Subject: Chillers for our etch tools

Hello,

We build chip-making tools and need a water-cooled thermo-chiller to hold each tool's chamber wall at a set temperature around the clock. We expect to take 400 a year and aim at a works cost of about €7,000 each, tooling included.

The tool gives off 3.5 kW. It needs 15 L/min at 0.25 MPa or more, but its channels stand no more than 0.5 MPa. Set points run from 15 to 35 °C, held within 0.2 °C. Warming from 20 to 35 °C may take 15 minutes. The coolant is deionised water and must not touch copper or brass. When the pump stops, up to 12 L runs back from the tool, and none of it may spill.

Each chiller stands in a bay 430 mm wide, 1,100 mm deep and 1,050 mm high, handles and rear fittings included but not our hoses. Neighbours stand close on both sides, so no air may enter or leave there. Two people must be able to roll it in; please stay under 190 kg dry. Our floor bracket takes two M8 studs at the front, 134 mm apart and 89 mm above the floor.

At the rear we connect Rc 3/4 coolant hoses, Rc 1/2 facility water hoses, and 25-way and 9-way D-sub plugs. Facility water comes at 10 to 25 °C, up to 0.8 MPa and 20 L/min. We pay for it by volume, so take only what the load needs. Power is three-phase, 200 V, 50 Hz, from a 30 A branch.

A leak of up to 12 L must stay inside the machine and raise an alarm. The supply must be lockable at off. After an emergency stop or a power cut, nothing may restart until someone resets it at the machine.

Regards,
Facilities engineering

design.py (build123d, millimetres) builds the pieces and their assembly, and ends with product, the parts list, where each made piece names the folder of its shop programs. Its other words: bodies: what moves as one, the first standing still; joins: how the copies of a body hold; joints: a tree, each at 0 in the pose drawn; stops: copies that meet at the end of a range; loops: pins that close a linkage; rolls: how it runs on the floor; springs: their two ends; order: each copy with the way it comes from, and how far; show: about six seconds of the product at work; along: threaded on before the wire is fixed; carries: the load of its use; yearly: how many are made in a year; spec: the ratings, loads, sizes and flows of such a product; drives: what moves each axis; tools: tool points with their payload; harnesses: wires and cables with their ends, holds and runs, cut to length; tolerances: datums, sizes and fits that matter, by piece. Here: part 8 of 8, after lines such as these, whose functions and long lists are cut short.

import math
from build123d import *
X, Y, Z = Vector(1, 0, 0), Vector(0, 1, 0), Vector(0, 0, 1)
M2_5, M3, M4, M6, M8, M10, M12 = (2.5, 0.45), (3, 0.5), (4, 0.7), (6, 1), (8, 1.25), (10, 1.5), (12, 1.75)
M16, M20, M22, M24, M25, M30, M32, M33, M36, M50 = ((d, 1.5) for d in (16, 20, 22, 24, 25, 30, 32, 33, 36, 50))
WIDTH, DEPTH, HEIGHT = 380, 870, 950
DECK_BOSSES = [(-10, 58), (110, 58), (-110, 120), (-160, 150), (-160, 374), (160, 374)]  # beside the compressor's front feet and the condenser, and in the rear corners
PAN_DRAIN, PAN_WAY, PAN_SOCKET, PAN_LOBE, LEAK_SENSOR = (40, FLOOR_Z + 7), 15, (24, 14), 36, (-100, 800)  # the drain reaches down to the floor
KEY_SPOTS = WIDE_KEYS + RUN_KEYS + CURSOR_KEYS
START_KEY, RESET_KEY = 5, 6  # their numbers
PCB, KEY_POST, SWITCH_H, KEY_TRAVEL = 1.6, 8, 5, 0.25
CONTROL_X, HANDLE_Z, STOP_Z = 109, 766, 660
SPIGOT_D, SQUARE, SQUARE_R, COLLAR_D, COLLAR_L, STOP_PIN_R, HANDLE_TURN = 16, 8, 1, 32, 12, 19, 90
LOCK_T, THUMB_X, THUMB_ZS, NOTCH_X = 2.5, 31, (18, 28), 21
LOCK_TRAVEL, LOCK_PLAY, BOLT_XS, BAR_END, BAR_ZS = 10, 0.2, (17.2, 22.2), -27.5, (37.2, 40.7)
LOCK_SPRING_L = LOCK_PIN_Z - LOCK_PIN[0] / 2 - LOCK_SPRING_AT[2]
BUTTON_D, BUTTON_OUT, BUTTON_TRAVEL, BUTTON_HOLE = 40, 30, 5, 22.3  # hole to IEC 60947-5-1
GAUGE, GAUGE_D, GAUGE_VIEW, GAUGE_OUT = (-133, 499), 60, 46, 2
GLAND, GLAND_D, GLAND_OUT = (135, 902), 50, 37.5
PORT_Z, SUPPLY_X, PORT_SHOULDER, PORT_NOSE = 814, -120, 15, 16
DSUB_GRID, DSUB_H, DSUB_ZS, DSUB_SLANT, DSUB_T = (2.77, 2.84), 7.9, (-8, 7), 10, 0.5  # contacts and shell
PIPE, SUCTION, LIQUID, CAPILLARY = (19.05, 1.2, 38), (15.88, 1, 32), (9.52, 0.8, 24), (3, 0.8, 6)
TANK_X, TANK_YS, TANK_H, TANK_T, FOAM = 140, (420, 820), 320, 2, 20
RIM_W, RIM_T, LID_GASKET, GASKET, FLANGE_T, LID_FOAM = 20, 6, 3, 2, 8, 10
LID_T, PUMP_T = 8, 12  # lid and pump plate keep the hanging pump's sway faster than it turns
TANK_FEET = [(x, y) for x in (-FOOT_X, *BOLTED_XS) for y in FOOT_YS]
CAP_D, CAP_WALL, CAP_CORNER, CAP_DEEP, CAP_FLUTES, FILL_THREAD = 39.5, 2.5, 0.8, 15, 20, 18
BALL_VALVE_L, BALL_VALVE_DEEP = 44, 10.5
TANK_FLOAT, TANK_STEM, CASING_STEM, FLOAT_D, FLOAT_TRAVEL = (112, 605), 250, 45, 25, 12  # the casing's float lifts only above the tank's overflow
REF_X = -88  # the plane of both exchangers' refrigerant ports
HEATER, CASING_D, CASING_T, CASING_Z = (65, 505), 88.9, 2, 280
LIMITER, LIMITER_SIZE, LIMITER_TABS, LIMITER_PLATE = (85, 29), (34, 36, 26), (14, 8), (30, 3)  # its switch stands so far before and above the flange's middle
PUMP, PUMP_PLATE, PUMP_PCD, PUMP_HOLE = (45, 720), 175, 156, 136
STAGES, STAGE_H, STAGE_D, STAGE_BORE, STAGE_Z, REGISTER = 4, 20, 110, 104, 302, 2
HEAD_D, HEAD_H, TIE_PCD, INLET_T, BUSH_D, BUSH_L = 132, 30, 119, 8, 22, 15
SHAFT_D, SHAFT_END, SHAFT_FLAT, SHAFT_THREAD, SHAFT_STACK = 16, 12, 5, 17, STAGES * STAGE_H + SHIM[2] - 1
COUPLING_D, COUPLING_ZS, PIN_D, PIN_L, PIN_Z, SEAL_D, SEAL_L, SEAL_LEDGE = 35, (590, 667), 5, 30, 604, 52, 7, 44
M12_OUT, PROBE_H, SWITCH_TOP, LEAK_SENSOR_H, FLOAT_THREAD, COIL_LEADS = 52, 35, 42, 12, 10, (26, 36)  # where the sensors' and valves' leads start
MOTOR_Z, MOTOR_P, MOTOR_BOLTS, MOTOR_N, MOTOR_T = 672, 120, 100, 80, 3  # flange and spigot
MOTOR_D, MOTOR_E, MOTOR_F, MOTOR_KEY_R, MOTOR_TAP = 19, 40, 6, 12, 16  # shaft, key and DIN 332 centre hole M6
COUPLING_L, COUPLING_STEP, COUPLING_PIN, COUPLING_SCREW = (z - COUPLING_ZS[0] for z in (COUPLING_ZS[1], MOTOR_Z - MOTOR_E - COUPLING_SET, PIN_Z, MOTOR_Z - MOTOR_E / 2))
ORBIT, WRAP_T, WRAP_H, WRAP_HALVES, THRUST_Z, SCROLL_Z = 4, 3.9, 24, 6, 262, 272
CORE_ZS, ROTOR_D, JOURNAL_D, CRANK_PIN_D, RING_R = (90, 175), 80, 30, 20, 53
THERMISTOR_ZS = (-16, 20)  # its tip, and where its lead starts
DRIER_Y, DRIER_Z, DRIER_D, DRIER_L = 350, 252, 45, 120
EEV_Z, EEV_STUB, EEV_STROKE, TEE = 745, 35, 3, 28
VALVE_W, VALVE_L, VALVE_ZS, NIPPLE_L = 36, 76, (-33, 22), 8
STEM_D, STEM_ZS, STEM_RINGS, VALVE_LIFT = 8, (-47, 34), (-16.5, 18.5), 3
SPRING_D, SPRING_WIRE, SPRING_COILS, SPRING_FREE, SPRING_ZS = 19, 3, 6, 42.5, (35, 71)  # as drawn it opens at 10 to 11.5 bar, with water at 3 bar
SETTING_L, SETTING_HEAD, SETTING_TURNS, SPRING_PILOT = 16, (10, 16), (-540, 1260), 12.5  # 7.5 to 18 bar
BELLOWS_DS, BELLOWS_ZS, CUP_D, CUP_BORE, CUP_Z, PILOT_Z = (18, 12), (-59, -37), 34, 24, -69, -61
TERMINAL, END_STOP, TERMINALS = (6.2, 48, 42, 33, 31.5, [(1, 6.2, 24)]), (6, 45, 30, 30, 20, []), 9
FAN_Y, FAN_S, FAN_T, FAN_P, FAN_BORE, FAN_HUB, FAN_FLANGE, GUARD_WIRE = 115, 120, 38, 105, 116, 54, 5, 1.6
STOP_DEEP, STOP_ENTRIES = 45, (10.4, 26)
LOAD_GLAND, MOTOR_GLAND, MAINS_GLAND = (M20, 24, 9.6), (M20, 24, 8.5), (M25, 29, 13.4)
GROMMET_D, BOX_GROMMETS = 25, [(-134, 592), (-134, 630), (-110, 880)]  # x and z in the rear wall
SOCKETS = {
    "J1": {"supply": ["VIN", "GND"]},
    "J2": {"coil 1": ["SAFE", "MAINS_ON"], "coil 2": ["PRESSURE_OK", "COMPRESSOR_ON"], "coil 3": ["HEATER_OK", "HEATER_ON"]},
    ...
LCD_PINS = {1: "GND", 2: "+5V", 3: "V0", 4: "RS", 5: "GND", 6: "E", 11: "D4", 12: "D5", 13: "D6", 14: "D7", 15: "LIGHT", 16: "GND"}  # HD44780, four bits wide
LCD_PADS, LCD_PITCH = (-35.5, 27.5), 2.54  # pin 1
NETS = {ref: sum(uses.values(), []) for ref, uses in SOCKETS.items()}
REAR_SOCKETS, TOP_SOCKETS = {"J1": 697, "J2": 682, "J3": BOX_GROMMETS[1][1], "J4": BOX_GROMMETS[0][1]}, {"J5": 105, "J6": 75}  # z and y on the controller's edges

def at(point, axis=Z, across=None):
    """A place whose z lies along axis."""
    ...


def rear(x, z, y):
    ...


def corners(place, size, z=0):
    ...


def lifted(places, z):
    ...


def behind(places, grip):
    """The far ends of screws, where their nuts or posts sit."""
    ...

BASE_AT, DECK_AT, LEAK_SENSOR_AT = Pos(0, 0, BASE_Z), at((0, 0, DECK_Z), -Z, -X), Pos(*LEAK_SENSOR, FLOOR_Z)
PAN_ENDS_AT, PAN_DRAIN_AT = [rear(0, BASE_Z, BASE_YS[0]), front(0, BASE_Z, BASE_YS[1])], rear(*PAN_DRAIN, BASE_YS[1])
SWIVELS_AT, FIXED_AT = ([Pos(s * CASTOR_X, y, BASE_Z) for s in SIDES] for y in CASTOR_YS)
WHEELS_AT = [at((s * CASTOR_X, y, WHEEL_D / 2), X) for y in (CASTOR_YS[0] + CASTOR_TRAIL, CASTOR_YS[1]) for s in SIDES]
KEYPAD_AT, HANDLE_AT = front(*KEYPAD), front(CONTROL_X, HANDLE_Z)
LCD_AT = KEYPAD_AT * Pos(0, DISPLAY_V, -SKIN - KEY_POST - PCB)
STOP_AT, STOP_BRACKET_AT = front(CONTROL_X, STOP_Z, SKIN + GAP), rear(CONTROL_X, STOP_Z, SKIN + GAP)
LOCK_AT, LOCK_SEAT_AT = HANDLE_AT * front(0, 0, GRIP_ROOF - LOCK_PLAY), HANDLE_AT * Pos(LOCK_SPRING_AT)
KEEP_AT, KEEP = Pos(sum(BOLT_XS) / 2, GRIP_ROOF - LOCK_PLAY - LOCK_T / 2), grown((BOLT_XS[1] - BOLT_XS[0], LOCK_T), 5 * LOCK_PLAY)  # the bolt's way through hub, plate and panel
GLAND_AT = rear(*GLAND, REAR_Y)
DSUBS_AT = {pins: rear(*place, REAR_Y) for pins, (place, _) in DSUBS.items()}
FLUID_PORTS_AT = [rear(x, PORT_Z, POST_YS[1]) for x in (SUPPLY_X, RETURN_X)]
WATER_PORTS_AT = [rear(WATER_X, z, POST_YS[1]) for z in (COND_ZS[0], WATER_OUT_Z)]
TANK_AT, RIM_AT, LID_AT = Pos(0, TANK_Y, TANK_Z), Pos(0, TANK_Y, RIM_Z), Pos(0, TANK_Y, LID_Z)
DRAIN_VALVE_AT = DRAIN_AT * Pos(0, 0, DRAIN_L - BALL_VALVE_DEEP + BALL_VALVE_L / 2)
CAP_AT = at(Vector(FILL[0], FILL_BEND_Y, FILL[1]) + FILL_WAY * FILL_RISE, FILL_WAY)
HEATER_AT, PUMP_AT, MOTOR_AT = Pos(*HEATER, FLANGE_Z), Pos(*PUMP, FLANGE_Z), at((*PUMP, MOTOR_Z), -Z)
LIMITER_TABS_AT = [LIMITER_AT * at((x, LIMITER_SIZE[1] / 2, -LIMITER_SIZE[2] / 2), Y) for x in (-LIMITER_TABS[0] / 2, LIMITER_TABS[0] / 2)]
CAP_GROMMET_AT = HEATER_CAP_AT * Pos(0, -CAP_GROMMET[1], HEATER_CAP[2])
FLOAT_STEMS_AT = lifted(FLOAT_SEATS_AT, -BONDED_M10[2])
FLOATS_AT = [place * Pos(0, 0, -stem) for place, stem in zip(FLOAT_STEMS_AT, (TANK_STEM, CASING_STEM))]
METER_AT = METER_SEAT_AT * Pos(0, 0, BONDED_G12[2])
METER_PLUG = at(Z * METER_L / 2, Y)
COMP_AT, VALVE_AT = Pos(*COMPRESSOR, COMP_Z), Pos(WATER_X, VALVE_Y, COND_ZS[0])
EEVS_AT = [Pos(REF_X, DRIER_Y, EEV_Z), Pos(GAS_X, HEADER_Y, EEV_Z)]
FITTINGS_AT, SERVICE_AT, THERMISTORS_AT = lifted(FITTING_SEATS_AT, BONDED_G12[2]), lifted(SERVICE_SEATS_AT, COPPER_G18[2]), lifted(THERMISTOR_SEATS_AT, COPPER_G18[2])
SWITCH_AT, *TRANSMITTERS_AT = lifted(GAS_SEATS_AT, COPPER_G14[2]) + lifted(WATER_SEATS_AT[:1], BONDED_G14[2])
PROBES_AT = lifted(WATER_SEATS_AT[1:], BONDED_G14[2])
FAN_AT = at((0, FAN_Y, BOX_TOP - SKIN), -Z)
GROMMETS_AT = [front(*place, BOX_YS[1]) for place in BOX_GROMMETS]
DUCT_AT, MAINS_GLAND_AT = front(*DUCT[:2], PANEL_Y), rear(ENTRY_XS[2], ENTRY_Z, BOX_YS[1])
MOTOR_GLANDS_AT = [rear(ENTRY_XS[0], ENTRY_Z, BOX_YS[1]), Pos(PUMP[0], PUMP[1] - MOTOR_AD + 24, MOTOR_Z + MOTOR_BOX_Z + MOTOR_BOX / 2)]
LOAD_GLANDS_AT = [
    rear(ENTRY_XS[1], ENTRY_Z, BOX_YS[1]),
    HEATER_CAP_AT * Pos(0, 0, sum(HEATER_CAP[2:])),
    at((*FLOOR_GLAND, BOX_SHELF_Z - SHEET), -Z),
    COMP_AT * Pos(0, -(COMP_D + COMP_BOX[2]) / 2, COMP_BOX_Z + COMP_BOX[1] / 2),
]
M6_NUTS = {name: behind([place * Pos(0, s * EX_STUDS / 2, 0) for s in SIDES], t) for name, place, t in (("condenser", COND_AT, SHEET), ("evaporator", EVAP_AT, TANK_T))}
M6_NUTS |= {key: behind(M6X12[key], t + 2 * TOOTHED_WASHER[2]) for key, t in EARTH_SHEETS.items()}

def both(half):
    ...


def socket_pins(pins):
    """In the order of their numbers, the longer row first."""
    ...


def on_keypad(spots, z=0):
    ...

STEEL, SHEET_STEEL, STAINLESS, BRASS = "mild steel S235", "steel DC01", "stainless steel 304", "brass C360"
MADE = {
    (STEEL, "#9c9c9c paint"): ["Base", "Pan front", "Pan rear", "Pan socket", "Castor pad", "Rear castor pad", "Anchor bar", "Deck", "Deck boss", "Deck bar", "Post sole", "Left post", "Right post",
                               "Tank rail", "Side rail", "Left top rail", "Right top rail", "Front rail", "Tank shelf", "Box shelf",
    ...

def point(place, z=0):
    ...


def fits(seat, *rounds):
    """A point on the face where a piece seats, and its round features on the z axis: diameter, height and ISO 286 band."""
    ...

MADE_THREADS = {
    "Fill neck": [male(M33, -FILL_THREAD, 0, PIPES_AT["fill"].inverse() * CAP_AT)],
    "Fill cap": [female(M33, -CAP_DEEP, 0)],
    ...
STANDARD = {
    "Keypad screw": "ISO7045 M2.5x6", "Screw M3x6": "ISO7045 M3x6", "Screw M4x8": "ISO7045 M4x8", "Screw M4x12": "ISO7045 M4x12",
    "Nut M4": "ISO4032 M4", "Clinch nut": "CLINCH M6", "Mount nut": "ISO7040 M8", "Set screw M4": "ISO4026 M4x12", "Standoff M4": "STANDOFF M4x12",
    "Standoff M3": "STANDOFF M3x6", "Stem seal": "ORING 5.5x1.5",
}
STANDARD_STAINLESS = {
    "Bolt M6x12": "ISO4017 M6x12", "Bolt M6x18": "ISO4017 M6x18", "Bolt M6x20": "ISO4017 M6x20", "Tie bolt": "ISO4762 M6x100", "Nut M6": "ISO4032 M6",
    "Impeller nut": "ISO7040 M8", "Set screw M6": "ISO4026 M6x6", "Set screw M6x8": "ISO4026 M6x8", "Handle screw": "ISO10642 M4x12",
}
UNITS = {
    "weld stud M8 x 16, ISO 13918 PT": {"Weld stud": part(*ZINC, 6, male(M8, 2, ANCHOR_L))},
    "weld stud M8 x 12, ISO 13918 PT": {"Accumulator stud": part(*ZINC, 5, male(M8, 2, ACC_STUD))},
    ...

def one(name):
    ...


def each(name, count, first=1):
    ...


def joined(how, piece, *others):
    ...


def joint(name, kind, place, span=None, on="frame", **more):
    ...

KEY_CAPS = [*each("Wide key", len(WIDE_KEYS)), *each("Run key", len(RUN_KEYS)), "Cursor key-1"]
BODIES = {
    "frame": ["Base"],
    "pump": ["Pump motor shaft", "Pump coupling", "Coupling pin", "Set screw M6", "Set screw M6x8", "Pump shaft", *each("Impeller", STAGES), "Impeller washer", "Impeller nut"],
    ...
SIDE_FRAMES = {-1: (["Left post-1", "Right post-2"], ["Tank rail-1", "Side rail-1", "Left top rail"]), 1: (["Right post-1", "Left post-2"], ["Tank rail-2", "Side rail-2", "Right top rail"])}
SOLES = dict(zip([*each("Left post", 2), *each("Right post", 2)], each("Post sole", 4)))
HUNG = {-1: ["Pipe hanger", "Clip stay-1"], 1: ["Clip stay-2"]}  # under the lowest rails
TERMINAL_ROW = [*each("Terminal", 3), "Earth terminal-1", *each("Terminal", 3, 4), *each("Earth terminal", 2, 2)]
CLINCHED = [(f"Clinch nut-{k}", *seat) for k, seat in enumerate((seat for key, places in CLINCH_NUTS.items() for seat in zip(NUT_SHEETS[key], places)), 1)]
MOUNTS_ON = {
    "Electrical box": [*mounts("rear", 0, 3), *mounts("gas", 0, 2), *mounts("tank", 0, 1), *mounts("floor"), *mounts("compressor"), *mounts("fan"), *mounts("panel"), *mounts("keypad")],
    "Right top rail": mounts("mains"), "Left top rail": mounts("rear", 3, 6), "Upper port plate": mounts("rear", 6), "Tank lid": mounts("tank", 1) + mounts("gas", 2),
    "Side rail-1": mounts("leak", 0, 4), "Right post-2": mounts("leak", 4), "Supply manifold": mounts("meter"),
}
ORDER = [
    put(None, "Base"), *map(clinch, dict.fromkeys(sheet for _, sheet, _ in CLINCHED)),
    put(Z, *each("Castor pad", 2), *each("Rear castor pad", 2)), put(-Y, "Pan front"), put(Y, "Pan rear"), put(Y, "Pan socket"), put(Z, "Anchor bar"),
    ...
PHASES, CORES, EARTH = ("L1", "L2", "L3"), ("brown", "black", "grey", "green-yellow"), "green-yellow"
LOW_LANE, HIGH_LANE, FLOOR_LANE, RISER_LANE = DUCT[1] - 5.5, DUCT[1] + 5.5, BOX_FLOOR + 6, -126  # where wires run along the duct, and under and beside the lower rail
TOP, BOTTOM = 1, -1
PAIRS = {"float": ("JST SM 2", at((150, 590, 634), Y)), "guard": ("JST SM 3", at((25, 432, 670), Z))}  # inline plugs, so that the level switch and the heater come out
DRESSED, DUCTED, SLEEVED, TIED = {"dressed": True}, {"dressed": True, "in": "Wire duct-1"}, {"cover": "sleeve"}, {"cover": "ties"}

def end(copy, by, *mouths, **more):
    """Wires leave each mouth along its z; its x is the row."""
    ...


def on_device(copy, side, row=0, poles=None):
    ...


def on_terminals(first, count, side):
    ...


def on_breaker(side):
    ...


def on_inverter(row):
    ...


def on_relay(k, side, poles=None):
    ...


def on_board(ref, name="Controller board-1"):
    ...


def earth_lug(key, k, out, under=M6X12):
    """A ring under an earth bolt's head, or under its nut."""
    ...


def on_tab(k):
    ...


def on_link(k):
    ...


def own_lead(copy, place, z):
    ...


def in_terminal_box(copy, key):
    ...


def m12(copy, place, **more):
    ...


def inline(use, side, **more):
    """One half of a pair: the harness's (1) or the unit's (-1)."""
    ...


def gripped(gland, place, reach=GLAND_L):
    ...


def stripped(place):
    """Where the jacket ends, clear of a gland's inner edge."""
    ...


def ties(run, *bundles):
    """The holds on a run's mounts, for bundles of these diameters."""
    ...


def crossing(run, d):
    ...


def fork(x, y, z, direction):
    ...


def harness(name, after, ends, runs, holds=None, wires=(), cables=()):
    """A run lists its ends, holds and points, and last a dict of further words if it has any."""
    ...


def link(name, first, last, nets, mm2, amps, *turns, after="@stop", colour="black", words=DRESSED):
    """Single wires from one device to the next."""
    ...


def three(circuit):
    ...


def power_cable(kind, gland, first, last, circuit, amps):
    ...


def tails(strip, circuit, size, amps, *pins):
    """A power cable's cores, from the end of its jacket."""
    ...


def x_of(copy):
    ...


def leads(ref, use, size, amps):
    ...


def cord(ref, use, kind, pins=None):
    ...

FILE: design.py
POWER = [
    harness("Mains cable", "Screen gland-2",
            {"site": {"by": "open", "at": point(GLAND_AT, GLAND_OUT), "out": list(-Y)}, "strip": stripped(MAINS_GLAND_AT), "breaker": on_breaker(TOP), "earth": earth_lug("box earth", 0, -Z, M6_NUTS)},
            [["site", "inlet", "mains 3", "mains 2", "mains 1", "cross rail", "gland", "strip"], ["strip", "breaker"], ["strip", (135, 235, 860), (145, 205, 845), "earth"]],
            {**ties("mains", *[MAINS_GLAND[2]] * 3), **crossing("mains", MAINS_GLAND[2]),
             "gland": gripped("Mains gland", MAINS_GLAND_AT), "inlet": gripped("Power gland", GLAND_AT, GLAND_OUT)},
            tails("strip", "", 6, 22, "breaker.1", "breaker.2", "breaker.3", "earth.1"), [power_cable("4x6 cable", MAINS_GLAND, "site", "strip", "", 22)]),
    link("Main feed", on_breaker(BOTTOM), on_device("Contactor-1", TOP, 1), three("1"), 6, 22),
    link("Control feed", on_device("Contactor-1", TOP, 0, (0, 1)), on_device("Control breaker", BOTTOM), three("1")[:2], 6, 1,
         dict(z=LOW_LANE), dict(x=60, y=235), dict(x=35, z=HIGH_LANE), dict(x=x_of("Control breaker"))),
    link("Supply feed", on_device("Control breaker", TOP, 1), on_device("Power supply", TOP, 0, (1, 2)), three("C")[:2], 1.5, 1, dict(z=882), dict(x=-40, y=187)),

    link("Load feed", on_device("Contactor-1", BOTTOM), on_device("Overload breaker", BOTTOM, 1), three("2"), 6, 21, dict(z=FLOOR_LANE), dict(x=x_of("Overload breaker"), y=224)),
    link("Load bridge", on_device("Overload breaker", BOTTOM), on_device("Load breaker", BOTTOM), three("2"), 6, 13, dict(z=FLOOR_LANE), dict(x=x_of("Load breaker"))),
    link("Compressor feed", on_device("Overload breaker", TOP, 1), on_device("Contactor-2", TOP), three("3"), 2.5, 8.5, dict(z=LOW_LANE), dict(x=x_of("Contactor-2"), y=221), words=DUCTED),
    link("Phase feed", on_device("Contactor-2", TOP, 1), on_device("Phase relay", TOP), three("3"), 1.5, 0.01, dict(z=LOW_LANE), dict(x=x_of("Phase relay"), y=209), words=DUCTED),
    link("Heater feed", on_device("Load breaker", TOP), on_device("Contactor-3", TOP), three("4"), 2.5, 13, dict(z=LOW_LANE), dict(x=-60), dict(x=x_of("Contactor-3"), y=223), words=DUCTED),
    link("Inverter feed", on_device("Contactor-3", TOP, 1), on_inverter("mains"), three("4"), 2.5, 4.3, dict(z=LOW_LANE), dict(x=-127, y=206)),
    link("Motor feed", on_inverter("motor"), on_terminals(1, 4, BOTTOM), [*three("P"), "PE"], 1.5, 3.4, dict(z=HIGH_LANE), dict(x=24, y=205), dict(z=720), dict(y=235, z=750)),
    harness("Relay feed", "Solid state relay-2", {"contactor": on_device("Contactor-3", BOTTOM, 1, (1, 2)), **{f"relay {k}": on_relay(k, TOP, [1]) for k in (1, 2)}},
            [["contactor", "fork", "relay 1"], ["fork", "relay 2"]], {"fork": fork(-80, 190, FLOOR_LANE + 2, Y)},
            [[f"5L{k + 1}", f"contactor.{k}", f"relay {k}.1", "2.5 mm2 black", 8.7] for k in (1, 2)]),
    harness("Heater riser", "Solid state relay-2",
            {"rail": on_terminals(5, 3, BOTTOM), "contactor": on_device("Contactor-3", BOTTOM, 1, [0]), **{f"relay {k}": on_relay(k, TOP, [0]) for k in (1, 2)}},
            [["rail", (46, 235, 745), (46, 247, 715), (46, 247, HIGH_LANE), (RISER_LANE, 247, HIGH_LANE), (RISER_LANE, 247, 668), (RISER_LANE, 185, 640), "fork", DRESSED],
             ["fork", (-120, 198, 552), "contactor"], ["fork", (-124, 175, 558), "relay 1"], ["fork", (-116, 168, 565), (-62, 156, 565), "relay 2"]], {"fork": fork(RISER_LANE, 185, 590, Z)},
            [[net, f"rail.{k}", f"{name}.1", "2.5 mm2 black", 8.7] for k, (net, name) in enumerate(zip(three("H"), ("contactor", "relay 1", "relay 2")), 1)]),
    harness("Pump cable", "Screen gland-2", {**in_terminal_box("Pump motor terminals", "motor box"), "strip": stripped(MOTOR_GLANDS_AT[0]), "rail": on_terminals(1, 4, TOP)},
            [["motor", "entry"], ["entry", "motor gland", "cross rail", "gland", "strip"], ["strip", "rail"]],
            {"gland": gripped("Screen gland-1", MOTOR_GLANDS_AT[0]), "motor gland": gripped("Screen gland-2", MOTOR_GLANDS_AT[1]), **crossing("pump", MOTOR_GLAND[2])},
            tails("strip", "P", 1.5, 3.4, "rail.1", "rail.2", "rail.3", "rail.4") + tails("entry", "P", 1.5, 3.4, "motor.1", "motor.2", "motor.3", "motor.4"),
            [power_cable("4x1.5 screened cable", MOTOR_GLAND, "entry", "strip", "P", 3.4)]),
    harness("Heater cable", "Screen gland-2",
            {"rail": on_terminals(5, 4, TOP), "strip": stripped(LOAD_GLANDS_AT[0]), "cap": stripped(LOAD_GLANDS_AT[1]), "earth": on_tab(1), **{f"link {k}": on_link(k) for k in (1, 2, 3)}},
            [["rail", "strip"], ["strip", "gland", "cap gland", "cap"], *(["cap", name] for name in ("link 1", "link 2", "link 3", "earth"))],
            {"gland": gripped("Load gland-1", LOAD_GLANDS_AT[0]), "cap gland": {**gripped("Load gland-2", LOAD_GLANDS_AT[1]), "after": "@heater cap"}},
            tails("strip", "H", 2.5, 8.7, "rail.1", "rail.2", "rail.3", "rail.4") + tails("cap", "H", 2.5, 8.7, "link 1.1", "link 2.1", "link 3.1", "earth.1"),
            [power_cable("4x2.5 silicone cable", LOAD_GLAND, "strip", "cap", "H", 8.7)]),
    harness("Compressor cable", "Screen gland-2",
            {**in_terminal_box("Compressor terminals", "compressor box"), "strip": stripped(LOAD_GLANDS_AT[2]), "contactor": on_device("Contactor-2", BOTTOM, 1),
             "earth": earth_lug("floor earth", 0, -Y)},
            [["motor", "entry"], ["entry", "motor gland", "gland", "strip"], ["strip", (10, 100, 568), "compressor 1", "contactor"], ["strip", (32, 84, 575), "earth"]],
            {"gland": gripped("Load gland-3", LOAD_GLANDS_AT[2]), "motor gland": gripped("Load gland-4", LOAD_GLANDS_AT[3]), **ties("compressor", 7.6)},
            tails("strip", "K", 2.5, 8.5, "contactor.1", "contactor.2", "contactor.3", "earth.1") + tails("entry", "K", 2.5, 8.5, "motor.1", "motor.2", "motor.3", "motor.4"),
            [power_cable("4x2.5 cable", LOAD_GLAND, "entry", "strip", "K", 8.5)]),
    link("Supply earth", on_device("Power supply", TOP, 0, [0]), earth_lug("box earth", 2, -Y, M6_NUTS), ["PE"], 1.5, 0, words={}),
    link("Rail earth", earth_lug("box earth", 3, Y, M6_NUTS), on_terminals(TERMINALS, 1, TOP), ["PE"], 4, 0, words={}),
    link("Control earth", on_device("Power supply", BOTTOM, 0, [2]), on_terminals(TERMINALS, 1, BOTTOM), ["GND>PE"], 2.5, 0,
         dict(z=HIGH_LANE), dict(x=x_of(TERMINAL_ROW[-1])), dict(z=720), dict(y=235, z=750), colour=EARTH),
    link("Frame earth", earth_lug("box earth", 1, Y), earth_lug("frame earth", 0, -Y), ["PE"], 6, 0, after="Screen gland-2", words={}),
    harness("Panel earth", "@box", {"box": earth_lug("box earth", 1, -Y, M6_NUTS), "tab": on_tab(2)}, [["box", (132, 80, 888), "panel 1", (78, 60, 878), (82, 82, 855), (85, 58, 845), "tab"]],
            ties("panel", 3.7), [["PE", "box.1", "tab.1", f"2.5 mm2 {EARTH}", 0]]),
]
SIGNALS = [
    link("Controller feed", on_device("Power supply", BOTTOM, 0, (0, 1)), on_board("J1"), NETS["J1"], 0.75, 1.5, dict(z=HIGH_LANE), dict(x=-143), colour="blue"),
    harness("Coil harness", "@stop", {"J2": on_board("J2"), "phases": on_device("Phase relay", TOP, 1), **{f"coil {k}": on_device(f"Contactor-{k}", TOP, 2) for k in (1, 2, 3)}},
            [["J2", (-143, 190, LOW_LANE), "fork 3", "fork 2", "fork 1", (x_of("Contactor-1"), 190, LOW_LANE), "coil 1", DRESSED], ["fork 1", "phases"], ["fork 2", "coil 2"], ["fork 3", "coil 3"]],
            {f"fork {k}": fork(round(x_of(copy)) - 9, 190, LOW_LANE, X) for k, copy in enumerate(("Phase relay", "Contactor-2", "Contactor-3"), 1)},
            [["PHASES_OK", "phases.2", "coil 2.1", "0.5 mm2 brown", 0.1],
             *([net, pin, "phases.1" if far == "coil 2.1" else far, *size] for use in SOCKETS["J2"] for net, pin, far, *size in leads("J2", use, "0.5 mm2", 0.1))]),
    harness("Stop harness", "Solid state relay-2",
            {"J7": on_board("J7"), "stop": end("Emergency stop contacts", "ferrule", *behind(corners(STOP_AT, STOP_ENTRIES), STOP_DEEP)), **{f"relay {k}": on_relay(k, BOTTOM) for k in (1, 2)}},
            [["J7", "floor 1", "floor 2", (105, 70, 590), (CONTROL_X, 80, 640), "stop", SLEEVED], ["floor 1", "relay 1"], ["floor 1", "relay 2"]], ties("floor", 7, 5),
            [wire for use in ("stop", "relay 1", "relay 2") for wire in leads("J7", use, "0.5 mm2", 0.6 if use == "stop" else 0.3)]),  # the button carries the coils and the fan
    harness("Inverter leads", "@stop", {"J10": on_board("J10"), "inverter": on_inverter("control")}, [["J10", "inverter", {"cover": "twisted"}]], wires=leads("J10", "inverter", "AWG22", 0.01)),
    harness("Fan leads", "@box", {"J9": on_board("J9"), "fan": own_lead("Fan frame", FAN_AT * at(Z * 2 * FAN_FLANGE, -X), FAN_S / 2)}, [["J9", "fan 1", "fan 2", "fan", SLEEVED]],
            ties("fan", 4, 4), leads("J9", "fan", "AWG24", 0.28)),
    harness("Keypad cable", "@box", {"J8": on_board("J8"), "keypad": on_board("J1", "Key board-1")}, [["J8", (-118, 42, 675), "keypad 1", (-125, 50, 800), (-92, 68, 805), "keypad", {"cover": "braid"}]],
            ties("keypad", 4.7), leads("J8", "keypad", "AWG24", 0.15)),
    harness("Display leads", "Keypad screw-1",
            {"J2": on_board("J2", "Key board-1"), "display": end("Display board", "solder", *behind([LCD_AT * Pos(LCD_PADS[0] + (pin - 1) * LCD_PITCH, LCD_PADS[1]) for pin in LCD_PINS], 0))},
            [["J2", "display"]], wires=[[net, f"J2.{k}", f"display.{k}", "AWG26 grey", 0.05] for k, net in enumerate(LCD_PINS.values(), 1)]),
    harness("Refrigeration harness", "Screen gland-2",
            {"J3": {**on_board("J3"), "fitted_in_place": True}, "switch": own_lead("Pressure switch", SWITCH_AT, SWITCH_TOP),
             **{use: own_lead(f"Valve coil-{k}", EEVS_AT[k - 1] * at(Z * COIL_LEADS[1], -X), COIL_LEADS[0]) for k, use in enumerate(("expansion", "hot gas"), 1)},
             **{use: m12(f"Pressure transmitter-{k}", TRANSMITTERS_AT[k - 1]) for k, use in enumerate(("discharge", "suction"), 1)},
             **{use: own_lead(f"Thermistor-{k}", THERMISTORS_AT[k - 1], THERMISTOR_ZS[1]) for k, use in enumerate(("overheat", "superheat"), 1)}},
            [["J3", "gas 1", "fork", TIED], ["fork", (-130, 310, 660), "gas 2", "expansion", SLEEVED], ["gas 2", "hot gas", SLEEVED], ["fork", (-110, 320, 620), "switch", SLEEVED],
             ["fork", (-110, 325, 645), (-70, 310, 660), "discharge"], ["fork", "gas 3", "gas 4", "superheat"], ["gas 3", "suction"], ["fork", "riser", (-72, 352, 538), "overheat"]],
            {**ties("gas", 11.5, 6.5, 8.4, 4.2), "fork": fork(BOX_GROMMETS[1][0], 290, BOX_GROMMETS[1][1], Y),
             "riser": {"tie": "Liquid riser-1", "at": point(at((REF_X, DRIER_Y, 580), (X - Y).normalized(), Z), (LIQUID[0] + 4.2) / 2), "along": list(Z)}},
            [*leads("J3", "expansion", "AWG24", 0.5), *leads("J3", "hot gas", "AWG24", 0.5), *leads("J3", "switch", "0.5 mm2", 0.1)],
            [*(cord("J3", use, "2x0.25 cable", (1, 3)) for use in ("discharge", "suction")), *(cord("J3", use, "2x0.25 silicone cable") for use in ("overheat", "superheat"))]),
    harness("Float leads", "Lid insulation", {"float": own_lead("Tank level switch", FLOAT_STEMS_AT[0], FLOAT_THREAD), "plug": inline("float", -1, mates="Tank harness.float")},
            [["float", "plug"]], wires=[[net, f"plug.{k}", f"float.{k}", "AWG22 black", 0.01] for k, net in enumerate(SOCKETS["J4"]["float"], 1)]),
    harness("Guard leads", "@heater",
            {"casing": own_lead("Casing level switch", FLOAT_STEMS_AT[1], FLOAT_THREAD), "plug": inline("guard", -1, mates="Tank harness.guard", fitted_in_place=True),
             "limiter": end("Limiter case", "spade 6.3", *lifted(LIMITER_TABS_AT, LIMITER_TABS[1] - 6))},
            [["casing", *(point(CAP_GROMMET_AT, z) for z in both(8)), "fork", SLEEVED], ["fork", "limiter"], ["fork", "plug"]], {"fork": fork(HEATER[0], 460, 712, Y)},  # sleeved all the way under the cap
            [[net, first, last, "AWG22 PTFE 600 V black", 0.1] for net, first, last in (("SAFE", "plug.1", "casing.1"), ("GUARD", "casing.2", "limiter.2"), ("HEATER_OK", "limiter.1", "plug.2"))]),
    harness("Tank harness", "Screen gland-2",
            {"J4": on_board("J4"), "leak": own_lead("Leak sensor", LEAK_SENSOR_AT, LEAK_SENSOR_H), **{use: inline(use, 1, mates=f"{use.title()} leads.plug") for use in PAIRS}},
            [["J4", "tank 1", "fork", TIED], ["fork", (-130, 388, 620), "tank 2", "tank 3", "tank 4", (138, 420, 636), "tank 5", "tank 6", "float", SLEEVED], ["tank 3", "guard"],
             ["fork", "leak 1", "leak 2", "leak 3", "leak 4", (-174, 830, 535), "leak 5", "leak 6", "leak 7", "leak"]],
            {**ties("tank", 6.5, 4.3, 4.3, *[3.7] * 3), **ties("leak", *[4.3] * 7), "fork": fork(BOX_GROMMETS[0][0], 290, BOX_GROMMETS[0][1], Y)},
            [*leads("J4", "float", "AWG22", 0.01), *leads("J4", "guard", "AWG22", 0.1)], [cord("J4", "leak", "3x0.25 cable")]),
    harness("Rear harness", "Screen gland-2",
            {**{ref: {**on_board(ref), "fitted_in_place": True} for ref in TOP_SOCKETS}, "flow": m12("Flow meter", METER_AT * METER_PLUG, exit=list(-X), row=list(Z)),
             "delivery": m12("Pressure transmitter-3", TRANSMITTERS_AT[2], exit=list(-Y)),
             **{f"probe {k}": own_lead(f"Temperature probe-{k}", place, PROBE_H) for k, place in enumerate(PROBES_AT, 1)},
             **{use: end(f"{name} insert", "solder", *behind([DSUBS_AT[pins] * pin for pin in socket_pins(pins)], -DSUB_ZS[0]))
                for use, name, pins in (("contacts", "Contact", 25), ("serial", "Serial", 9))}},
            [["J5", "rear 1", TIED], ["J6", "rear 1", TIED], ["rear 1", "rear 2", "rear 3", point(GROMMETS_AT[2]), "cross rail", *(f"rear {k}" for k in range(4, 9)), TIED],
             ["rear 5", (-148, 690, 900), "meter 1", (-160, 690, 765), "flow"], ["rear 5", "delivery"], ["rear 6", "probe 1"], ["rear 7", "probe 2"],
             ["rear 8", (45, 820, 870), "contacts"], ["rear 8", "rear 9", (115, 820, 870), "serial"]],
            {**ties("rear", *[15] * 5, 13, 12, 12, 5), **ties("meter", 4.3), **crossing("rear", 15)},
            cables=[cord("J5", "delivery", "2x0.25 cable", (1, 3)), cord("J5", "flow", "3x0.25 cable", (1, 3, 4)), *(cord("J5", f"probe {k}", "3x0.25 screened cable") for k in (1, 2)),
                    cord("J6", "serial", "3x0.25 screened cable", (1, 9, 5)), cord("J6", "contacts", "10x0.25 cable")]),
]

product = {
    "name": "Water-cooled semiconductor process thermo-chiller, 4 kW",
    "yearly": 400,
    "pieces": {
        **{name: {"folder": name.lower().replace(" ", "_"), "material": material, "finish": finish, **({"threads": MADE_THREADS[name]} if name in MADE_THREADS else {})}
           for (material, finish), names in MADE.items() for name in names},
        **{name: {"bought": sold} for name, sold in STANDARD.items()},
        **{name: {"bought": sold, "material": STAINLESS, "finish": "stainless steel"} for name, sold in STANDARD_STAINLESS.items()},
        **{name: {"bought": sold, **data} for sold, parts in UNITS.items() for name, data in parts.items()},
    },
    "bodies": {body: [one(name) for name in names] for body, names in BODIES.items()},
    "joins": [
        # Anaerobic compound locks the pump's bolts and set screws and the valve stem, and seals the drain valve, the pan's plug and the threads through pads, lid and heater flange; it isn't listed
        # MIG, in unbroken seams; the pan is tried with water before it is coated
        *joined("weld", "Base", "Pan front", "Pan rear", *each("Castor pad", 2), *each("Rear castor pad", 2)), *joined("weld", "Pan rear", "Pan socket"),
        *joined("weld", "Anchor bar", "Base", "Pan front", *each("Castor pad", 2)), *joined("weld", "Base", "Deck bar", *each("Deck boss", len(DECK_BOSSES))),
        # MIG stitches, stud welds and spot welds. A jig holds each side frame's soles, posts and rails
        *joined("weld", "Pan front", *each("Weld stud", 2)), *joined("weld", "Deck", "Accumulator stud", *each("Mount stud", 4)),
        *(join for posts, rails in SIDE_FRAMES.values() for post in posts for join in joined("weld", post, SOLES[post], *rails)),
        *joined("weld", "Upper front panel", *each("Weld standoff", 8)), *joined("weld", "Rear panel", "Rear stiffener", "Splash plate"), *joined("weld", "Front rail", "Roof strip"),
        *joined("weld", "Tank shelf", *each("Tank bearer", 2)), *(join for s, (_, rails) in SIDE_FRAMES.items() for join in joined("weld", rails[0], *HUNG[s])),
        *joined("weld", "Heater flange", "Earth tab-1", "Limiter bracket"), *joined("weld", "Upper front panel", "Earth tab-2"),
        # TIG
        *joined("weld", "Evaporator", "Return pipe", "Transfer pipe", "Evaporator inlet", "Evaporator outlet"),  # purged with argon; no silver braze stands in deionised water
        *joined("weld", "Tank trough", *each("Tank side", 2), *each("Tank foot", len(TANK_FEET)), *each("Tank rib", 2)), *joined("weld", "Tank rim", "Tank trough", *each("Tank side", 2)),
        *joined("weld", "Tank trough", "Overflow pipe", "Fill socket", "Drain nipple", "Drain pad", *each("Level boss", 2)),
        *joined("weld", "Fill socket", "Fill neck"), *joined("weld", "Drain pad", "Drain nipple"),
        *joined("weld", "Tank lid", "Heater casing", "Evaporator hanger", "Return pipe", "Evaporator inlet", "Evaporator outlet"),
        *joined("weld", "Heater casing", "Casing floor", "Transfer pipe"), *joined("weld", "Heater flange", *each("Heating element", 3)),
        *joined("weld", "Pump plate", "Pump lantern", "Pump column", "Pump outlet"), *joined("weld", "Pump head", "Pump column"), *joined("weld", "Pump riser", "Pump outlet", "Pump head"),
        *joined("weld", "Pump lantern", "Motor ring"), *joined("weld", "Inlet plate", "Pump strainer"), *([f"Stage casing-{k}", f"Guide disc-{k}", "weld"] for k in range(1, STAGES + 1)),
        *joined("weld", "Supply manifold", "Fluid port-1"), *joined("weld", "Return manifold", "Fluid port-2"),
        *joined("weld", "Water inlet pipe", "Water port-1"), *joined("weld", "Water outlet pipe", "Water port-2"),
        *joined("weld", "Accumulator shell", "Accumulator top", "Accumulator bottom"),
        *joined("solder", "Accumulator top", "Accumulator tube", "Accumulator stub"), *joined("solder", "Compressor shell", "Intake line", "Discharge line"),
        *joined("solder", "Stub coupling-1", "Accumulator stub", "Suction line"), *joined("solder", "Stub coupling-2", "Accumulator tube", "Intake line"),
        *joined("solder", "Discharge header", "Discharge line", "Condenser line", "Hot gas riser", "Pilot capillary", "Gauge capillary"),
        *joined("solder", "Condenser", "Condenser line", "Liquid line"), *joined("solder", "Filter drier", "Liquid line", "Sight glass"), *joined("solder", "Sight glass", "Liquid riser"),
        *joined("solder", "Expansion valve-1", "Liquid riser", "Expansion line"), *joined("solder", "Expansion valve-2", "Hot gas riser", "Hot gas line"),
        *joined("solder", "Injection tee", "Expansion line", "Hot gas line", "Evaporator inlet"), *joined("solder", "Suction header", "Evaporator outlet", "Suction line"),
        *joined("solder", "Bellows flange", "Bellows", "Bellows cup"), *joined("solder", "Bellows cup", "Pilot capillary"), *joined("solder", "Gauge case", "Gauge capillary"),
        *joined("solder", "Valve body", "Valve seat"), *joined("solder", "Key board", *each("Key switch", len(KEY_CAPS))),
        *([f"Tube fitting-{k}", one(pipe), "crimp"] for k, pipe in enumerate(("Water inlet pipe", "Water outlet pipe", "Supply pipe", "Supply pipe", "Return pipe"), 1)),
        *joined("press", "Pump head", "Pump bush"), *joined("press", "Pump plate", "Shaft seal"), *joined("press", "Coupling pin", "Pump coupling", "Pump shaft"),
        *joined("press", "Interlock pin", "Breaker shaft"), *joined("press", "Lock pin", "Lock plate"),
        *joined("press", "Electrical box", *each("Standoff M4", 4), *each("Standoff M3", 4)), *([one(sheet), nut, "press"] for nut, sheet, _ in CLINCHED),
        *joined("glue", "Tank trough", "Bottom insulation", "Front insulation", "Rear insulation"), *([f"Tank side-{k}", f"Side insulation-{k}", "glue"] for k in (1, 2)),
        *(join for line in ("Suction line", "Intake line", "Expansion line", "Supply pipe", "Return pipe", "Accumulator shell") for join in joined("glue", line, f"{line.split()[0]} sleeve")),
        *joined("glue", "Evaporator inlet", "Inlet sleeve"), *joined("glue", "Evaporator outlet", "Outlet sleeve"), *joined("glue", *each("Bottom insulation", 2)),
        *joined("glue", "Accumulator stub", "Stub sleeve-1"), *joined("glue", "Accumulator tube", "Stub sleeve-2"),
        *joined("glue", "Tank lid", "Lid insulation", "Lid edge insulation"), *joined("glue", "Valve stem", "Valve washer"), *joined("glue", "Handle", "Grip insert"),
        *joined("glue", "Upper front panel", "Keypad film", "Display window", *each("Lamp lens", 3)), *joined("glue", "Base", "Leak sensor"),
        *joined("glue", "Left cheek", "Panel seal-1"), *joined("glue", "Right cheek", "Panel seal-2"),
        *joined("glue", "Left panel", "Side lip-1"), *joined("glue", "Right panel", "Side lip-2"), *joined("glue", "Lower front panel", "Front lip"),  # in unbroken beads, so that no water passes behind
        *joined("snap", "Pull-1", "Left panel"), *joined("snap", "Pull-2", "Right panel"), *joined("snap", "Duct cover", "Wire duct"),
        *(join for carrier, names in MOUNTS_ON.items() for join in joined("glue", carrier, *names)),
        *joined("clamp", "Upper DIN rail", *each("End stop", 2)), *joined("clamp", "Lower DIN rail", *each("End stop", 2, 3)),
        *(join for tie in each("Bulb tie", 2) for join in joined("tie", tie, "Limiter bulb", "Heating element-3")),
    ],
    "joints": [
        joint("pump", "hinge", PUMP_AT),
        joint("compressor", "hinge", COMP_AT * Pos(0, 0, CORE_ZS[1])),
        joint("oldham ring", "slide", COMP_AT * at(Z * THRUST_Z, X), both(ORBIT)),
        joint("scroll", "slide", COMP_AT * at(Z * THRUST_Z, Y), (-2 * ORBIT, 0), "oldham ring"),
        joint("expansion needle", "slide", EEVS_AT[0], both(EEV_STROKE / 2)),
        joint("hot gas needle", "slide", EEVS_AT[1], both(EEV_STROKE / 2)),
        joint("fan", "hinge", FAN_AT),
        joint("water valve", "slide", VALVE_AT, (0, VALVE_LIFT), holds_by="load"),
        joint("valve setting", "screw", VALVE_AT * at(Z * SPRING_ZS[1], -Z), SETTING_TURNS, pitch=M24[1]),
        joint("tank float", "slide", FLOATS_AT[0], (0, FLOAT_TRAVEL), holds_by="load"),
        joint("casing float", "slide", FLOATS_AT[1], (0, FLOAT_TRAVEL), holds_by="load"),
        joint("breaker", "hinge", rear(CONTROL_X, HANDLE_Z, 0), (0, HANDLE_TURN), holds_by=["Main breaker-1", "Breaker cam-1"]),
        joint("lock", "slide", HANDLE_AT * KEEP_AT * at(Z * THUMB_ZS[0], -Z), (0, LOCK_TRAVEL), "breaker"),
        joint("emergency stop", "slide", STOP_BRACKET_AT, (0, BUTTON_TRAVEL), holds_by=["Emergency stop body-1", "Emergency stop head-1"]),
        *(joint(f"key {k}", "slide", place, (0, KEY_TRAVEL), holds_by="hand") for k, place in enumerate(behind(on_keypad(KEY_SPOTS), 0), 1)),  # the switch's dome returns each
        joint("gauge", "hinge", rear(*GAUGE, 0), both(135), holds_by="load"),  # 0 is mid scale, 12.5 bar; at rest the charge stands at about 5
        joint("fill cap", "screw", CAP_AT, (0, 360 * CAP_DEEP / M33[1]), pitch=M33[1], comes_out=True),
        joint("drain", "hinge", Pos(DRAIN_VALVE_AT.position), (0, 90), holds_by=["Drain valve-1", "Drain handle-1"]),
        *(joint(f"swivel {k}", "hinge", place) for k, place in enumerate(SWIVELS_AT, 1)),
        *(joint(f"front wheel {k}", "hinge", place, on=f"swivel {k}") for k, place in enumerate(WHEELS_AT[:2], 1)),
        *(joint(f"rear wheel {k}", "hinge", place) for k, place in enumerate(WHEELS_AT[2:], 1)),
    ],
    "loops": [{"between": ["scroll", "compressor"], "at": point(COMP_AT * Pos(0, ORBIT), THRUST_Z - 12), "axis": list(Z)}],
    "stops": [
        *({"joint": "breaker", "at": end, "between": ["Handle-1", "Handle plate-1"]} for end in (0, HANDLE_TURN)),
        *({"joint": "lock", "at": end, "between": ["Lock plate-1", "Handle-1"]} for end in (0, LOCK_TRAVEL)),
        {"joint": "water valve", "at": 0, "between": ["Valve washer-1", "Valve seat-1"]},
        {"joint": "water valve", "at": VALVE_LIFT, "between": ["Valve stem-1", "Spring housing-1"]},
        {"joint": "valve setting", "at": SETTING_TURNS[0], "between": ["Setting screw-1", "Circlip-1"]},
    ],
    "springs": [
        {"copy": "Valve spring-1", "from": ["water valve", point(VALVE_AT, SPRING_ZS[0])], "to": ["valve setting", point(VALVE_AT, SPRING_ZS[1])]},
        {"copy": "Bellows-1", "from": ["water valve", point(VALVE_AT, BELLOWS_ZS[0])], "to": ["frame", point(VALVE_AT, BELLOWS_ZS[1])]},
        {"copy": "Lock spring-1", "from": ["breaker", point(LOCK_SEAT_AT)], "to": ["lock", point(LOCK_SEAT_AT, LOCK_SPRING_L)]},
    ],
    "rolls": {"along": list(-Y), "wheels": [[f"{end} wheel {k}", f"{kind} castor wheel-{k}"] for end, kind in (("front", "Swivel"), ("rear", "Fixed")) for k in (1, 2)]},
    "drives": [
        {"joint": "pump", "by": ["Pump motor housing-1", "Pump motor shaft-1"], "rated": 2.5, "peak": 5.5, "speed": 2850 * 6},
        {"joint": "compressor", "by": ["Compressor stator-1", "Compressor crank-1"], "rated": 7.2, "peak": 16, "speed": 2900 * 6},
        {"joint": "expansion needle", "by": ["Expansion valve-1", "Valve needle-1"], "rated": 60, "peak": 80, "speed": 0.2},
        {"joint": "hot gas needle", "by": ["Expansion valve-2", "Valve needle-2"], "rated": 60, "peak": 80, "speed": 0.2},
        {"joint": "fan", "by": ["Fan frame-1", "Fan rotor-1"], "rated": 0.012, "peak": 0.024, "speed": 2800 * 6},
    ],
    "tools": [{"on": "Tank trough-1", "at": point(TANK_AT, TANK_T), "payload_kg": 31}],  # the filling, and what runs back from the tool
    "carries": [{"on": ["Tank trough-1"], "newtons": 310}],
    # Supplies
    #   Mains: the site's 3 x 200 V, 22 A at most; 4 x 6 mm2 through the gland to the main breaker, 30 A, and on to contactor 1, the overload breaker and the load breaker.
    #   Control: 24 V DC, 5 A, from the rail supply, which the C10 breaker feeds ahead of contactor 1; 1.5 A is drawn, behind the controller's fuse of 3 A. Its 0 V is earthed at terminal 9 (PELV).
    #   Logic and steppers: 5 V 0.2 A and 12 V 1.1 A, from converters on the controller board. Sensors: 24 V behind a 0.3 A fuse.
    # Loads, each with its drive and cable
    #   Compressor 2.2 kW, 8.5 A: overload breaker, contactor 2; 4 x 2.5 mm2.
    #   Heater 3 x 1 kW in delta, 8.7 A: load breaker, contactor 3, a solid state relay in two phases, terminals 5 to 8; 4 x 2.5 mm2 silicone.
    #   Pump motor 0.75 kW, 3.4 A: load breaker, the inverter, terminals 1 to 4; 4 x 1.5 mm2, its screen earthed in both glands. Terminals 4 and 8 are earth terminals.
    #   Earth: the mains core on its own bolt in the box; wires from the box to terminal 9 and so the rail, to the 24 V supply, the frame and the upper front panel.
    #   Expansion and hot gas valves, 12 V 0.26 A a phase: the controller's J3; 5 x AWG24 each.
    #   Fan 24 V 7 W, from behind the emergency stop's relay: J9; 2 x AWG24. Contactor coils: J2, and the relays' control: J7; 0.5 mm2. Inverter start, speed and report: J10.
    # Inputs, each with its cable
    #   Emergency stop: one contact ahead of all three contactors' coils and the fan, one to the host's socket; J7, 4 x 0.5 mm2.
    #   It also drops a self-holding relay in series with it. Only the reset key, on a core of its own in J8, pulls that in again; the processor has no way to.
    #   Pressure switch, J3, and phase relay, which keeps the scroll from running backward, in series: in the coil of contactor 2.
    #   Casing float and temperature limiter, in series: in the coil of contactor 3; J4. Under the heater's cap 24 V has no bare metal.
    #   Three pressure transmitters and the flow meter, 4 to 20 mA: J3 and J5, M12 cords. Two Pt100 probes: J5, 3 x 0.25 mm2, screens on the socket's last pin.
    #   Two thermistors: J3, 2 x 0.25 mm2. The suction gas's superheat sets the expansion valve; discharge gas over 120 C stops the compressor.
    #   Tank float and leak sensor: J4. Keys, lamps and display: J8, I2C. Both rear sockets: J6.
    "harnesses": POWER + SIGNALS,

    "tolerances": {  # the pump's welded body is bored and faced in one set-up: its four seats are in line within 0.03, its end faces parallel within 0.02
        "Motor ring": fits((MOTOR_BOLTS / 2, 0, FLANGE_T), (MOTOR_N, FLANGE_T - MOTOR_T / 2, "H8")),
        "Pump plate": fits((PUMP_PCD / 2, 0, 0), (SEAL_D, PUMP_T - SEAL_L / 2, "H8")),
        "Pump coupling": fits((0, MOTOR_KEY_R, COUPLING_L), (MOTOR_D, COUPLING_L - M6[0], "H7"), (SHAFT_D, COUPLING_PIN / 2, "H7")),
        "Pump head": fits((TIE_PCD / 2, 0, -REGISTER), (BUSH_D, HEAD_H - BUSH_L / 2, "H7"), (STAGE_BORE, 0, "H8")),
        "Valve body": fits((0, VALVE_L / 3, VALVE_ZS[1]), (STEM_D, STEM_RINGS[0], "H7")),
    },
    "order": ORDER,
    "show": [
        {"move": {"roll": 200}, "seconds": 1.2},
        {"move": {"breaker": HANDLE_TURN, "tank float": FLOAT_TRAVEL}, "seconds": 0.8},
        {"move": {f"key {RESET_KEY}": KEY_TRAVEL}, "seconds": 0.2},
        {"move": {f"key {RESET_KEY}": 0, f"key {START_KEY}": KEY_TRAVEL}, "seconds": 0.2},
        {"move": {f"key {START_KEY}": 0, "pump": 720, "fan": 720, "casing float": FLOAT_TRAVEL}, "seconds": 1, "steady": True},
        {"move": {"pump": 2520, "fan": 2520, "compressor": 1800, "expansion needle": EEV_STROKE / 2, "hot gas needle": -EEV_STROKE / 2, "water valve": VALVE_LIFT, "gauge": -20},
         "seconds": 2.5, "steady": True},
        {"move": {"emergency stop": BUTTON_TRAVEL}, "seconds": 0.3},
        {"move": {"breaker": 0, "gauge": 0, "water valve": 0, "casing float": 0}, "seconds": 0.8},
        {"move": {"lock": LOCK_TRAVEL}, "seconds": 0.3},
    ],
    "spec": {
        "size": [WIDTH, None, HEIGHT], "grams": 171000,
        "volts": 200, "watts": 6000, "range_c": [10, 40], "rpm": 2850, "bar": 4.5, "meets": ["deionised water"],
        "hot": {**dict.fromkeys(each("Heating element", 3) + each("Element filling", 3), 75), "Limiter bulb-1": 60},
        "wetted": [one(name) for name in ("Tank trough", "Tank lid", "Heater casing", "Evaporator", "Impeller", "Stage casing", "Pump shaft", "Pump bush", "Supply pipe", "Return pipe",
                                          "Transfer pipe", "Evaporator inlet", "Evaporator outlet", "Overflow pipe")],
        "mates": [*([f"Fluid port-{k}", "Rc 3/4", point(place, PORT_NOSE), list(Y)] for k, place in enumerate(FLUID_PORTS_AT, 1)),
                  *([f"Water port-{k}", "Rc 1/2", point(place, PORT_NOSE), list(Y)] for k, place in enumerate(WATER_PORTS_AT, 1)),
                  ["Drain valve-1", "Rc 3/8", point(DRAIN_VALVE_AT, BALL_VALVE_L / 2), list(Y)], ["Pan socket-1", "Rc 3/8", point(PAN_DRAIN_AT, PAN_SOCKET[1]), list(Y)],
                  *([stud, "M8"] for stud in each("Weld stud", 2))],
        "loads": [  # refrigerant at the pressure switch's trip, facility water, the pump against a shut outlet, and a hand that forces the handle
            *({"in": one(name), "bar": bar} for name, bar in (("Accumulator shell", 20), ("Discharge line", 20), ("Bellows cup", 20), ("Valve body", 10), ("Stage casing", 4.5))),
            {"joint": "breaker", "newton_metres": 6},
            *({"on": "Tank lid-1", "newtons": 450, "way": list(side)} for side in (X, Y)),  # an earthquake of 0.63 g on the full tank, with the machine anchored
        ],
        "flows": [
            {"of": "water", "bar": 10, "in": point(WATER_PORTS_AT[0], 8), "out": point(WATER_PORTS_AT[1], 8), "open": {"water valve": VALVE_LIFT}, "shut": {"water valve": 0}},
            {"of": "water", "bar": 0, "in": point(FLUID_PORTS_AT[1], 8), "out": point(FLUID_PORTS_AT[0], 8)},  # through the vented tank
        ],
    },
}
